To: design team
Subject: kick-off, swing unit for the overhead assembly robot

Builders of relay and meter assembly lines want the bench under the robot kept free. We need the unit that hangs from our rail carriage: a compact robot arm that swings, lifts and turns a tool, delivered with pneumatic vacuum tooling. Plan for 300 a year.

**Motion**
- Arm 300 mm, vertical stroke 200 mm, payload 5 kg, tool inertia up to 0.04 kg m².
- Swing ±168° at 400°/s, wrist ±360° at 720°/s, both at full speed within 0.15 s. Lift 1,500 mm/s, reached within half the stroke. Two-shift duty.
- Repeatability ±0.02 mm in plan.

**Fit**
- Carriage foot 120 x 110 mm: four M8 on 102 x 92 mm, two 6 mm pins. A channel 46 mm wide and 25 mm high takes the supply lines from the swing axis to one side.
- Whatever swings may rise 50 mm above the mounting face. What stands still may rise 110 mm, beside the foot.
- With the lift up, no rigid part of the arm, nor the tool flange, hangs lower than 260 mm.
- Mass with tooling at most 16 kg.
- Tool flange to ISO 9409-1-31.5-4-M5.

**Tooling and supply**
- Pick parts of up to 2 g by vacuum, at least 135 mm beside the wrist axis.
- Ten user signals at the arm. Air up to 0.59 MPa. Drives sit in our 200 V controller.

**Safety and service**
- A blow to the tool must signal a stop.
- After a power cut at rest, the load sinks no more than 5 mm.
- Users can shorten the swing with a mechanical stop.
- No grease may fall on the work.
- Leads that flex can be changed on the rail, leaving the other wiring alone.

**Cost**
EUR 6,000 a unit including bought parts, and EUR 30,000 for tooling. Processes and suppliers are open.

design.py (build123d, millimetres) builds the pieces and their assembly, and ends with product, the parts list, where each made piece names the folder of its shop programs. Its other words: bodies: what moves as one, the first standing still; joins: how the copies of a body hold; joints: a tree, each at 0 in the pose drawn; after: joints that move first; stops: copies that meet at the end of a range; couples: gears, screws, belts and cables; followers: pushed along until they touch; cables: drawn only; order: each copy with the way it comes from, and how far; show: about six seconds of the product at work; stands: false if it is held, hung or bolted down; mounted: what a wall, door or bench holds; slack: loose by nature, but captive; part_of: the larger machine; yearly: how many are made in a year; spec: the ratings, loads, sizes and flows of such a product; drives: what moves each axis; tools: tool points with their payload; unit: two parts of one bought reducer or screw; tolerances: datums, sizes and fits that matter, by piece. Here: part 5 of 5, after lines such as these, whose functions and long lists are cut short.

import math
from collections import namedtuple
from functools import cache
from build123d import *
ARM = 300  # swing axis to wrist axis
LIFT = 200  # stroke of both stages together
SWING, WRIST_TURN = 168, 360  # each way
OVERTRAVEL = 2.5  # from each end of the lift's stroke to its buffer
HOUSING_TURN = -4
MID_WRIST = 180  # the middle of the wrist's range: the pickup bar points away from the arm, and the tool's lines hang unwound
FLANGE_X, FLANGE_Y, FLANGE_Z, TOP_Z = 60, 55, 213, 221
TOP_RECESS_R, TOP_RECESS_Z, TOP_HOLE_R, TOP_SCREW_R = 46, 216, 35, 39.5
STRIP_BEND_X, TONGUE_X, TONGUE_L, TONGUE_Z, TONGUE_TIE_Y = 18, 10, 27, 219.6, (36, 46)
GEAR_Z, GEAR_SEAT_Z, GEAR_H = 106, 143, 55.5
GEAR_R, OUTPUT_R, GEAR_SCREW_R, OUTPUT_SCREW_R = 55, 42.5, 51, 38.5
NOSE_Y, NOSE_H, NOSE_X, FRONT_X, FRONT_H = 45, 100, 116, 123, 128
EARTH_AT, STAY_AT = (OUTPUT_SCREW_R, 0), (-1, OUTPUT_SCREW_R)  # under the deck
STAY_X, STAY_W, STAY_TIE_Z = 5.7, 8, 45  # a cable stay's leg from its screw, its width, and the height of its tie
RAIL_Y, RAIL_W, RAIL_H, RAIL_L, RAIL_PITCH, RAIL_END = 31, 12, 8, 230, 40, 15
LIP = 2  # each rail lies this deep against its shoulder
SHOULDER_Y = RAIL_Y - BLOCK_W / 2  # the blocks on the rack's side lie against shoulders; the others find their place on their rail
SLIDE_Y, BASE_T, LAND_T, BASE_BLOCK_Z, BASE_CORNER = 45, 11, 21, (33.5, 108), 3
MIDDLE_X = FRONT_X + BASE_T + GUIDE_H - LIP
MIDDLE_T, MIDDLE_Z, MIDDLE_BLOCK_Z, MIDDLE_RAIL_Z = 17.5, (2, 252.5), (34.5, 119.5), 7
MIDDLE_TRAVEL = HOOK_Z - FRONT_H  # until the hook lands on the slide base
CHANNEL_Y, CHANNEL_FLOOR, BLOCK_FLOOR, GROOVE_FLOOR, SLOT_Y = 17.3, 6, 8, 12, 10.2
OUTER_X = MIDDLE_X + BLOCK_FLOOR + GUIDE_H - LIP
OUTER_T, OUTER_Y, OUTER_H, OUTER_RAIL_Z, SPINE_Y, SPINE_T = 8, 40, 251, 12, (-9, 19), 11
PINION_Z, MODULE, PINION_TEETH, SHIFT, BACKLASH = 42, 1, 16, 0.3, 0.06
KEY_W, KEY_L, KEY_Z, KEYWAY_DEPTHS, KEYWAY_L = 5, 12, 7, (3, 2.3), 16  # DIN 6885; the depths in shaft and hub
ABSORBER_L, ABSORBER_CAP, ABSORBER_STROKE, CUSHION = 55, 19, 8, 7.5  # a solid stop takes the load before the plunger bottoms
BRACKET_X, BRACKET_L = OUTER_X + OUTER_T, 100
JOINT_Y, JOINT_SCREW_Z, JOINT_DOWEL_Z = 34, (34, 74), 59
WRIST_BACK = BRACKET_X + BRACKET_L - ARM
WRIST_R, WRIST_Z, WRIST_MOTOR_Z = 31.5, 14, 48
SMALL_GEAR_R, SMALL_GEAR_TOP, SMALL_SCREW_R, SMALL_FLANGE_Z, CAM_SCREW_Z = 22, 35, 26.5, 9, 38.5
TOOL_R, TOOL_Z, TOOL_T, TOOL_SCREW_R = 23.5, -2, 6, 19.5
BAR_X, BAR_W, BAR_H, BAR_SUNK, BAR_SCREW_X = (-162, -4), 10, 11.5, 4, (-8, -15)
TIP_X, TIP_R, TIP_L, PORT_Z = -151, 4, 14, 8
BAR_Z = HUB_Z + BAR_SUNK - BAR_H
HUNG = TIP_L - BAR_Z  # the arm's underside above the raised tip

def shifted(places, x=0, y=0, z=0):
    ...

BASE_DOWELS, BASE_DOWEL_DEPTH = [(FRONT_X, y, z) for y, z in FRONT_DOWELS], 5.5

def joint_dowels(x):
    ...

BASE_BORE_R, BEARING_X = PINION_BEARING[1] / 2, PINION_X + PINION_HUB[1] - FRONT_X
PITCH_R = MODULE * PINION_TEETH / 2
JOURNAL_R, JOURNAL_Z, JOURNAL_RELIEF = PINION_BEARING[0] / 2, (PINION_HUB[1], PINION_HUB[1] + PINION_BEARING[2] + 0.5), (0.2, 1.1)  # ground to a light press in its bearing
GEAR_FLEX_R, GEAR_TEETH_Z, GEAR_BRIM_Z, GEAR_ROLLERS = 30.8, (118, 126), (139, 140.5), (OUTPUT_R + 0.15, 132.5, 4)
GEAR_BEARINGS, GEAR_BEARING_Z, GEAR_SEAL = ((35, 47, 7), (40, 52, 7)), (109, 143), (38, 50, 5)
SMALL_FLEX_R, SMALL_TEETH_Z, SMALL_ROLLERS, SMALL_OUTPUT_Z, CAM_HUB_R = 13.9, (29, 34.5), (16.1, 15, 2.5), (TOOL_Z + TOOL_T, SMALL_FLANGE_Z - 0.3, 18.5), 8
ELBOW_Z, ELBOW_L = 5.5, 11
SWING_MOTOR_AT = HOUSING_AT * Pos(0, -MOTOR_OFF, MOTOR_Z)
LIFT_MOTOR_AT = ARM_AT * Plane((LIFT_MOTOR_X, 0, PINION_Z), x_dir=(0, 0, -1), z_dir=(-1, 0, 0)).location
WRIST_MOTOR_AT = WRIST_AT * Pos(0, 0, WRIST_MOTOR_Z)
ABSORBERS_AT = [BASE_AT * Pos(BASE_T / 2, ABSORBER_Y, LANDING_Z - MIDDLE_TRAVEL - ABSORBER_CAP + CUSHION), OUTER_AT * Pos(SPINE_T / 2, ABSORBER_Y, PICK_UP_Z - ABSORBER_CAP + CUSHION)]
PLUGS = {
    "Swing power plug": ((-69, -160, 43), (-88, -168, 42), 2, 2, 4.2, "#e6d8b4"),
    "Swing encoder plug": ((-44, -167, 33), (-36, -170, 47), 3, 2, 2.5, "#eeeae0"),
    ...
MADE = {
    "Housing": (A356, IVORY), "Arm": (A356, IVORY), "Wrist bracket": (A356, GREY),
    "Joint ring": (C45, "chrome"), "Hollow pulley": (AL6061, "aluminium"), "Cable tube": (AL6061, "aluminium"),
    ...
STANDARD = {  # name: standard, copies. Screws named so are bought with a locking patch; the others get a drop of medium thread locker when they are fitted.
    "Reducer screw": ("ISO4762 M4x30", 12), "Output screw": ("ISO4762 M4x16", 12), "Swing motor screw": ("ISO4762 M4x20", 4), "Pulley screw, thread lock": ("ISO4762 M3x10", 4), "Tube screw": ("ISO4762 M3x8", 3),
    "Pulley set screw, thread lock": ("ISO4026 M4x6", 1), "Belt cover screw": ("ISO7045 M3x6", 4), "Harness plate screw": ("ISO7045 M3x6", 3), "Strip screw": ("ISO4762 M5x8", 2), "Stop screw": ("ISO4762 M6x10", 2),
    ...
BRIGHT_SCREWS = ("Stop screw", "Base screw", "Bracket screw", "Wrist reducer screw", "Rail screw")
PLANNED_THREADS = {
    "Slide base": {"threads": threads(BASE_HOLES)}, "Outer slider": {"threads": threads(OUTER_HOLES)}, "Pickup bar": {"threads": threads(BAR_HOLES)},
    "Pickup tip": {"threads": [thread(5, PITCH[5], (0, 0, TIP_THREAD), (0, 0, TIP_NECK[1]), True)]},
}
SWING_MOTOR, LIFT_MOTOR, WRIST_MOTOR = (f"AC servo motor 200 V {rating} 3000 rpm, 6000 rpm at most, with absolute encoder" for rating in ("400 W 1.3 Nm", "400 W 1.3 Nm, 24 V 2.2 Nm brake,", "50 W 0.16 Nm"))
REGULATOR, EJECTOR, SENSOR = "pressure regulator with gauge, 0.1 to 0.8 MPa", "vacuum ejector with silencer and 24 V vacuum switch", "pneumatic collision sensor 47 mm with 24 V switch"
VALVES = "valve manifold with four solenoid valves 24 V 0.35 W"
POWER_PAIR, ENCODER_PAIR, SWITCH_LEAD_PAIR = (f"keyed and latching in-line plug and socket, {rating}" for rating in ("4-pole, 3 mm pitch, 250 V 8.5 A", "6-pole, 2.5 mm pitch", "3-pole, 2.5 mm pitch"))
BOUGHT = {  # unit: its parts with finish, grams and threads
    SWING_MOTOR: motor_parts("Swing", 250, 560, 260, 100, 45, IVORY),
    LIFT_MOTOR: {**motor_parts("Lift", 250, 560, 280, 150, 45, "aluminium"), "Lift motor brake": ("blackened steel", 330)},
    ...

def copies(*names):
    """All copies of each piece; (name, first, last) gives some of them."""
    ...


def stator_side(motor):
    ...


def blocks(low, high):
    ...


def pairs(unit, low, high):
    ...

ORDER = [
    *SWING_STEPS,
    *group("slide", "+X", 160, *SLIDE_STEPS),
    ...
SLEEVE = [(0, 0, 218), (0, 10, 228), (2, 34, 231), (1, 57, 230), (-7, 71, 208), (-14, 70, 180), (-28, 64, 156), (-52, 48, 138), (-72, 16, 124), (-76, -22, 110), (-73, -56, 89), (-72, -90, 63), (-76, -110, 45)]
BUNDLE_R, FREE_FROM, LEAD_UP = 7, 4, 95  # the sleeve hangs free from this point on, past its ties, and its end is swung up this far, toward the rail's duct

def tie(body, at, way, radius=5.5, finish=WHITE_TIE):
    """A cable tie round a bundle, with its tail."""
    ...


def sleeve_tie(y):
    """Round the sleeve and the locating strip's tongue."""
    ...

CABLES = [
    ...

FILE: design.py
    *[sleeve_tie(y) for y in TONGUE_TIE_Y], tie("arm", (5.5, STAY_AT[1], STAY_TIE_Z), (0, 0, 1), 7.5), tie("arm", (0, -STAY_AT[1], STAY_TIE_Z), (0, 0, 1), 7.5),  # and these the ends of the swing's twist
]


def bore_fit(at):
    return {"at": list(at), "size": "H7", "position": 0.05, "ra": 1.6}


def dowel_fits(places, inward):
    return [{"at": list(at), "position": 0.03} for at in shifted(places, x=inward)]


def face_fit(*at):
    return {"at": list(at), "place": 0.02}


RAIL_SEAT, RAIL_SHOULDER = [LIP, RAIL_Y, OUTER_H / 2], [LIP / 2, RAIL_Y + RAIL_W / 2, OUTER_H / 2]
TOLERANCES = {
    "Housing": {"general": "ISO 2768-mK", "datums": [[TOP_RECESS_R + 4, 0, TOP_Z]], "features": [bore_fit((0, 0, GEAR_SEAT_Z - 5))]},
    "Arm": {"general": "ISO 2768-mK", "datums": [[OUTPUT_SCREW_R, 0, GEAR_Z]], "features": [bore_fit((0, 0, GEAR_Z + 5)), *dowel_fits(BASE_DOWELS[1:], -2)]},
    "Slide base": {"general": "ISO 2768-mK", "datums": [[BASE_T, RAIL_Y, BASE_BLOCK_Z[1]], [BASE_T + LIP, SHOULDER_Y, BASE_BLOCK_Z[1]]], "features": [bore_fit((BEARING_X, 0, PINION_Z)), *dowel_fits(BASE_DOWELS, 2 - FRONT_X)]},
    "Middle slider": {"general": "ISO 2768-mK", "datums": [RAIL_SEAT, RAIL_SHOULDER], "features": [face_fit(BLOCK_FLOOR, RAIL_Y, MIDDLE_BLOCK_Z[0]), *[face_fit(BLOCK_FLOOR + LIP / 2, SHOULDER_Y, z) for z in MIDDLE_BLOCK_Z]]},
    "Outer slider": {"general": "ISO 2768-mK", "datums": [RAIL_SEAT, RAIL_SHOULDER], "features": dowel_fits(joint_dowels(OUTER_T), -2)},
    "Pinion": {"general": "ISO 2768-mK", "datums": [[JOURNAL_R + 1, 0, JOURNAL_Z[0]], [0, 0, KEYWAY_L + 5]], "features": [{"at": [JOURNAL_R, 0, sum(JOURNAL_Z) / 2], "size": [0, 0.01], "position": 0.02, "ra": 0.8}]},
    "together": [["Outer slider", "Rack"]],
    "Wrist bracket": {"general": "ISO 2768-mK", "datums": [[0, -JOINT_Y, 100]], "features": dowel_fits(joint_dowels(0)[1:], 2) + dowel_fits(joint_dowels(BRACKET_L), -2)},
    "Wrist housing": {"general": "ISO 2768-mK", "datums": [[SMALL_SCREW_R, 0, WRIST_Z]], "features": [bore_fit((0, 0, WRIST_Z + 5)), bore_fit((0, 0, WRIST_MOTOR_Z - 3)), *dowel_fits(joint_dowels(WRIST_BACK)[1:], 2)]},
}
ON_AXIS = lambda at: [round(c, 3) for c in at.position]
UP = [0, 0, 1]
MID_SWING = 90 + HOUSING_TURN
product = {
    "name": "Swing unit of an overhead four-axis assembly robot",
    "yearly": 300,
    "pieces": {
        **{name: {"folder": name.lower().replace(" ", "_"), "material": material, "finish": finish, **PLANNED_THREADS.get(name, {})} for name, (material, finish) in MADE.items()},
        **{name: {"bought": standard, **({"finish": "zinc steel"} if name in BRIGHT_SCREWS else {})} for name, (standard, _) in STANDARD.items()},
        **{name: {"bought": unit, "finish": finish, "grams": grams, **({"threads": tapping[0]} if tapping else {}), **({"material": "rubber"} if "rubber" in finish else {})}
           for unit, parts in BOUGHT.items() for name, (finish, grams, *tapping) in parts.items()},
    },
    "bodies": {
        "housing": copies("Housing"),
        "harness end": copies(*PLUGS),
        "swing rotor": copies("Swing motor rotor", "Motor pulley", "Pulley set screw, thread lock"),
        "swing input": copies("Swing wave generator", "Swing cam bearing", "Hollow pulley", "Pulley screw, thread lock"),
        "arm": copies("Arm", "Swing circular spline", "Swing inner ring", "Swing lower bearing", "Cable tube", "Tube screw", "Output screw", ("Stop screw", 2, 2), "Earth washer", "Earth lug", "Earth screw", "Cable stay", "Stay screw", "Bottom cover", "Bottom cover screw, thread lock",
                      "Slide base", "Base screw", "Base dowel", "Motor spacer", "Pinion bearing outer ring", *stator_side(LIFT_MOTOR), "Lift motor screw", *blocks(1, 4), ("Block screw", 1, 16), ("Absorber", 1, 1), ("Absorber nut", 1, 1),
                      "Cable clip", "Clip screw, thread lock", "Rear cover", "Rear cover screw, thread lock", "Rear grommet", *BOUGHT[VALVES], "Port plug", "Junction board", "Board spacer", "Manifold screw",
                      "Connector plate", "Connector plate screw, thread lock", "Side grommet", "User socket", "Socket screw, thread lock", "Elbow plug", "Plug clamp", "Air bracket", "Air bracket screw, thread lock", "Regulator bracket", "Fork washer", "Fork screw, thread lock",
                      *BOUGHT[REGULATOR], "Supply fitting", *BOUGHT[EJECTOR], "Ejector screw", "Tube union", *pairs(POWER_PAIR, 1, 2), *pairs(ENCODER_PAIR, 1, 2), *BOUGHT[SWITCH_LEAD_PAIR]),
        "lift rotor": copies("Lift motor rotor", "Pinion", "Pinion key", "Pinion set screw, thread lock", "Pinion bearing inner ring"),
        "middle": copies("Middle slider", ("Rail", 1, 2), ("Rail screw", 1, 12), *blocks(5, 8), ("Block screw", 17, 32), "Stop bracket", "Stop bracket screw", "Stop pad", "Upper pad", "Lower pad", ("Magnet", 1, 2)),
        "outer": copies("Outer slider", ("Rail", 3, 4), ("Rail screw", 13, 24), "Rack", "Rack screw", "Rack dowel", "Lift foot", "Foot dowel", ("Magnet", 3, 4), "Lower stop", "Slider screw", "Drip tray", "Drip felt", "Tray screw", ("Absorber", 2, 2), ("Absorber nut", 2, 2),
                        "Cable guide", "Guide screw, thread lock", "Wrist bracket", "Bracket screw", "Bracket dowel", "Wrist housing", "Wrist screw", "Wrist O-ring", *stator_side(WRIST_MOTOR), "Wrist motor screw",
                        "Wrist circular spline", "Wrist rollers", "Wrist output seal", "Wrist reducer screw", "Grease plug, thread lock", "Wrist cover", "Wrist lid", "Wrist grommet", "Wrist cover screw, thread lock", "Marker sleeve",
                        *pairs(POWER_PAIR, 3, 3), *pairs(ENCODER_PAIR, 3, 3)),
        "landing plunger": ["Absorber plunger-1"],
        "pick-up plunger": ["Absorber plunger-2"],
        "wrist rotor": copies("Wrist motor rotor", "Wrist wave generator", "Wrist cam bearing", "Cam set screw, thread lock"),
        "tool": copies("Wrist output", "Wrist flexspline", "Tool flange", "Tool flange screw", "Tool dowel", "Sensor adapter", "Adapter screw", *BOUGHT[SENSOR], "Sensor screw", "Tool hub", "Hub screw",
                       "Pickup bar", "Bar screw", "Pickup tip", "Bar tie", "Elbow", "Elbow collet"),
    },
    "joins": [
        ["Wrist lid-1", "Wrist cover-1", "weld"],
        ["Belt cover end-1", "Belt cover-1", "weld"],
        ["Drip felt-1", "Drip tray-1", "glue"],
        *[[piece, seat, "glue"] for piece, seat in zip(copies("Stop pad", "Upper pad", "Lower pad", "Magnet"), copies(*["Stop bracket"] * 2, *["Middle slider"] * 4, *["Lift foot"] * 2))],
        *[[pin, plate, "press"] for pin, plate in zip(copies("Base dowel", "Foot dowel", "Rack dowel", "Bracket dowel", "Tool dowel", "Mount pin"), copies(*["Slide base"] * 2, *["Outer slider"] * 5, *["Wrist bracket"] * 2, "Tool flange", "Housing"))],
        *[[pin, "Rack-1", "press"] for pin in copies("Rack dowel")],
        ["Pinion bearing inner ring-1", "Pinion-1", "press"],
        *[[plug, "Manifold-1", "press"] for plug in copies("Port plug")],
        ["Supply fitting-1", "Regulator-2", "press"],
    ],
    "joints": [
        {"name": "swing", "type": "hinge", "on": "housing", "moves": "arm", "at": [0, 0, HUNG + GEAR_ROLLERS[1]], "axis": UP, "range": [MID_SWING - SWING, MID_SWING + SWING], "after": {"harness end": LEAD_UP}},
        # The plugs hang on their cables, which bend where they leave the strip's ties. When the unit is put up, they are led up behind it, clear of housing and arm, into the rail's duct
        {"name": "harness end", "type": "hinge", "on": "housing", "moves": "harness end", "at": list(shifted(SLEEVE, z=HUNG)[FREE_FROM - 1]), "axis": [0, 1, 0], "range": [0, LEAD_UP], "slack": True},
        {"name": "swing input", "type": "hinge", "on": "housing", "moves": "swing input", "at": [0, 0, HUNG + GEAR_BEARING_Z[1]], "axis": UP},
        {"name": "swing rotor", "type": "hinge", "on": "housing", "moves": "swing rotor", "at": ON_AXIS(SWING_MOTOR_AT), "axis": UP},
        {"name": "lift", "type": "slide", "on": "arm", "moves": "outer", "at": [OUTER_X, 0, HUNG + MIDDLE_BLOCK_Z[1]], "axis": UP, "range": [-LIFT, 0]},
        {"name": "middle", "type": "slide", "on": "arm", "moves": "middle", "at": [MIDDLE_X, 0, HUNG + BASE_BLOCK_Z[1]], "axis": UP, "range": [-MIDDLE_TRAVEL, OVERTRAVEL]},
        {"name": "landing plunger", "type": "slide", "on": "arm", "moves": "landing plunger", "at": ON_AXIS(ABSORBERS_AT[0]), "axis": UP, "range": [-ABSORBER_STROKE, 0]},
        {"name": "pick-up plunger", "type": "slide", "on": "outer", "moves": "pick-up plunger", "at": ON_AXIS(ABSORBERS_AT[1]), "axis": UP, "range": [CUSHION - ABSORBER_STROKE, CUSHION]},
        {"name": "lift rotor", "type": "hinge", "on": "arm", "moves": "lift rotor", "at": ON_AXIS(LIFT_MOTOR_AT), "axis": [1, 0, 0]},
        {"name": "wrist", "type": "hinge", "on": "outer", "moves": "tool", "at": [ARM, 0, HUNG + SMALL_ROLLERS[1]], "axis": UP, "range": [MID_WRIST - WRIST_TURN, MID_WRIST + WRIST_TURN]},
        {"name": "wrist rotor", "type": "hinge", "on": "outer", "moves": "wrist rotor", "at": ON_AXIS(WRIST_MOTOR_AT), "axis": UP},
    ],
    "couples": [
        {"follows": "swing input", "drive": "swing", "ratio": 51, "between": ["Swing cam bearing-1", "Swing circular spline-1"], "unit": True},
        {"follows": "swing rotor", "drive": "swing input", "between": ["Motor pulley-1", "Hollow pulley-1"], "belt": "Belt-1"},
        {"follows": "lift rotor", "drive": "lift", "ratio": math.degrees(1 / PITCH_R), "between": ["Pinion-1", "Rack-1"]},
        {"follows": "wrist rotor", "drive": "wrist", "ratio": -50, "between": ["Wrist cam bearing-1", "Wrist flexspline-1"], "unit": True},
    ],
    # The middle slider rides on the lift foot, by its weight and the magnets, until it lands on the slide base; the absorbers' own springs push their plungers out.
    "followers": [
        {"joint": "middle", "between": ["Middle slider-1", "Lift foot-1"], "toward": -1},
        {"joint": "landing plunger", "between": ["Absorber plunger-1", "Stop pad-1"], "toward": 1},
        {"joint": "pick-up plunger", "between": ["Absorber plunger-2", "Stop pad-2"], "toward": 1},
    ],
    "stops": [
        {"joint": "middle", "at": -MIDDLE_TRAVEL, "between": ["Middle slider-1", "Slide base-1"]},
        {"joint": "middle", "at": OVERTRAVEL, "between": ["Upper pad-1", "Slide base-1"]},
        {"joint": "lift", "at": -LIFT - OVERTRAVEL, "between": ["Lower stop-1", "Lower pad-1"]},
    ],
    # The reducers' ratings limit swing and wrist; the controller limits the lift's peak to what the pinion's teeth bear.
    "drives": [
        {"joint": "swing", "by": ["Swing motor stator-1", "Swing motor rotor-1"], "rated": 39, "peak": 98, "speed": 400},
        {"joint": "lift", "by": ["Lift motor stator-1", "Lift motor rotor-1"], "rated": 150, "peak": 250, "speed": 1500, "brake": True},
        {"joint": "wrist", "by": ["Wrist motor stator-1", "Wrist motor rotor-1"], "rated": 3.5, "peak": 8.3, "speed": 720},
    ],
    "tools": [{"on": "Tool flange-1", "at": [ARM, 0, HUNG + TOOL_Z], "payload_kg": 5}],
    "cables": CABLES,
    "order": ORDER,
    "show": [
        {"move": {"swing": -40, "wrist": 130}, "seconds": 1},
        {"move": {"lift": -190}, "seconds": 0.8},
        {"move": {"lift": -20}, "seconds": 0.7},
        {"move": {"swing": 130, "wrist": -60}, "seconds": 1.4},
        {"move": {"lift": -160}, "seconds": 0.7},
        {"move": {"lift": 0}, "seconds": 0.7},
        {"move": {"swing": 0, "wrist": 0}, "seconds": 1.1},
    ],
    "stands": False,
    "mounted": ["Housing-1"],
    "part_of": "overhead rail of a four-axis assembly robot",
    "spec": {
        "grams": 13500,  # an estimate: 12 kg for the unit, and 1.5 kg of valves, air parts and tool
        # The tip's passage is under vacuum: its pressure is that much below the air outside
        "flows": [{"of": "air", "bar": 0.9, "in": [ARM + TIP_X, 0, 1], "out": [ARM + TIP_X + ELBOW_L - 2, -BAR_W / 2 - ELBOW_Z, HUNG + BAR_Z + PORT_Z], "bore": 1}],
    },
    "tolerances": TOLERANCES,
}
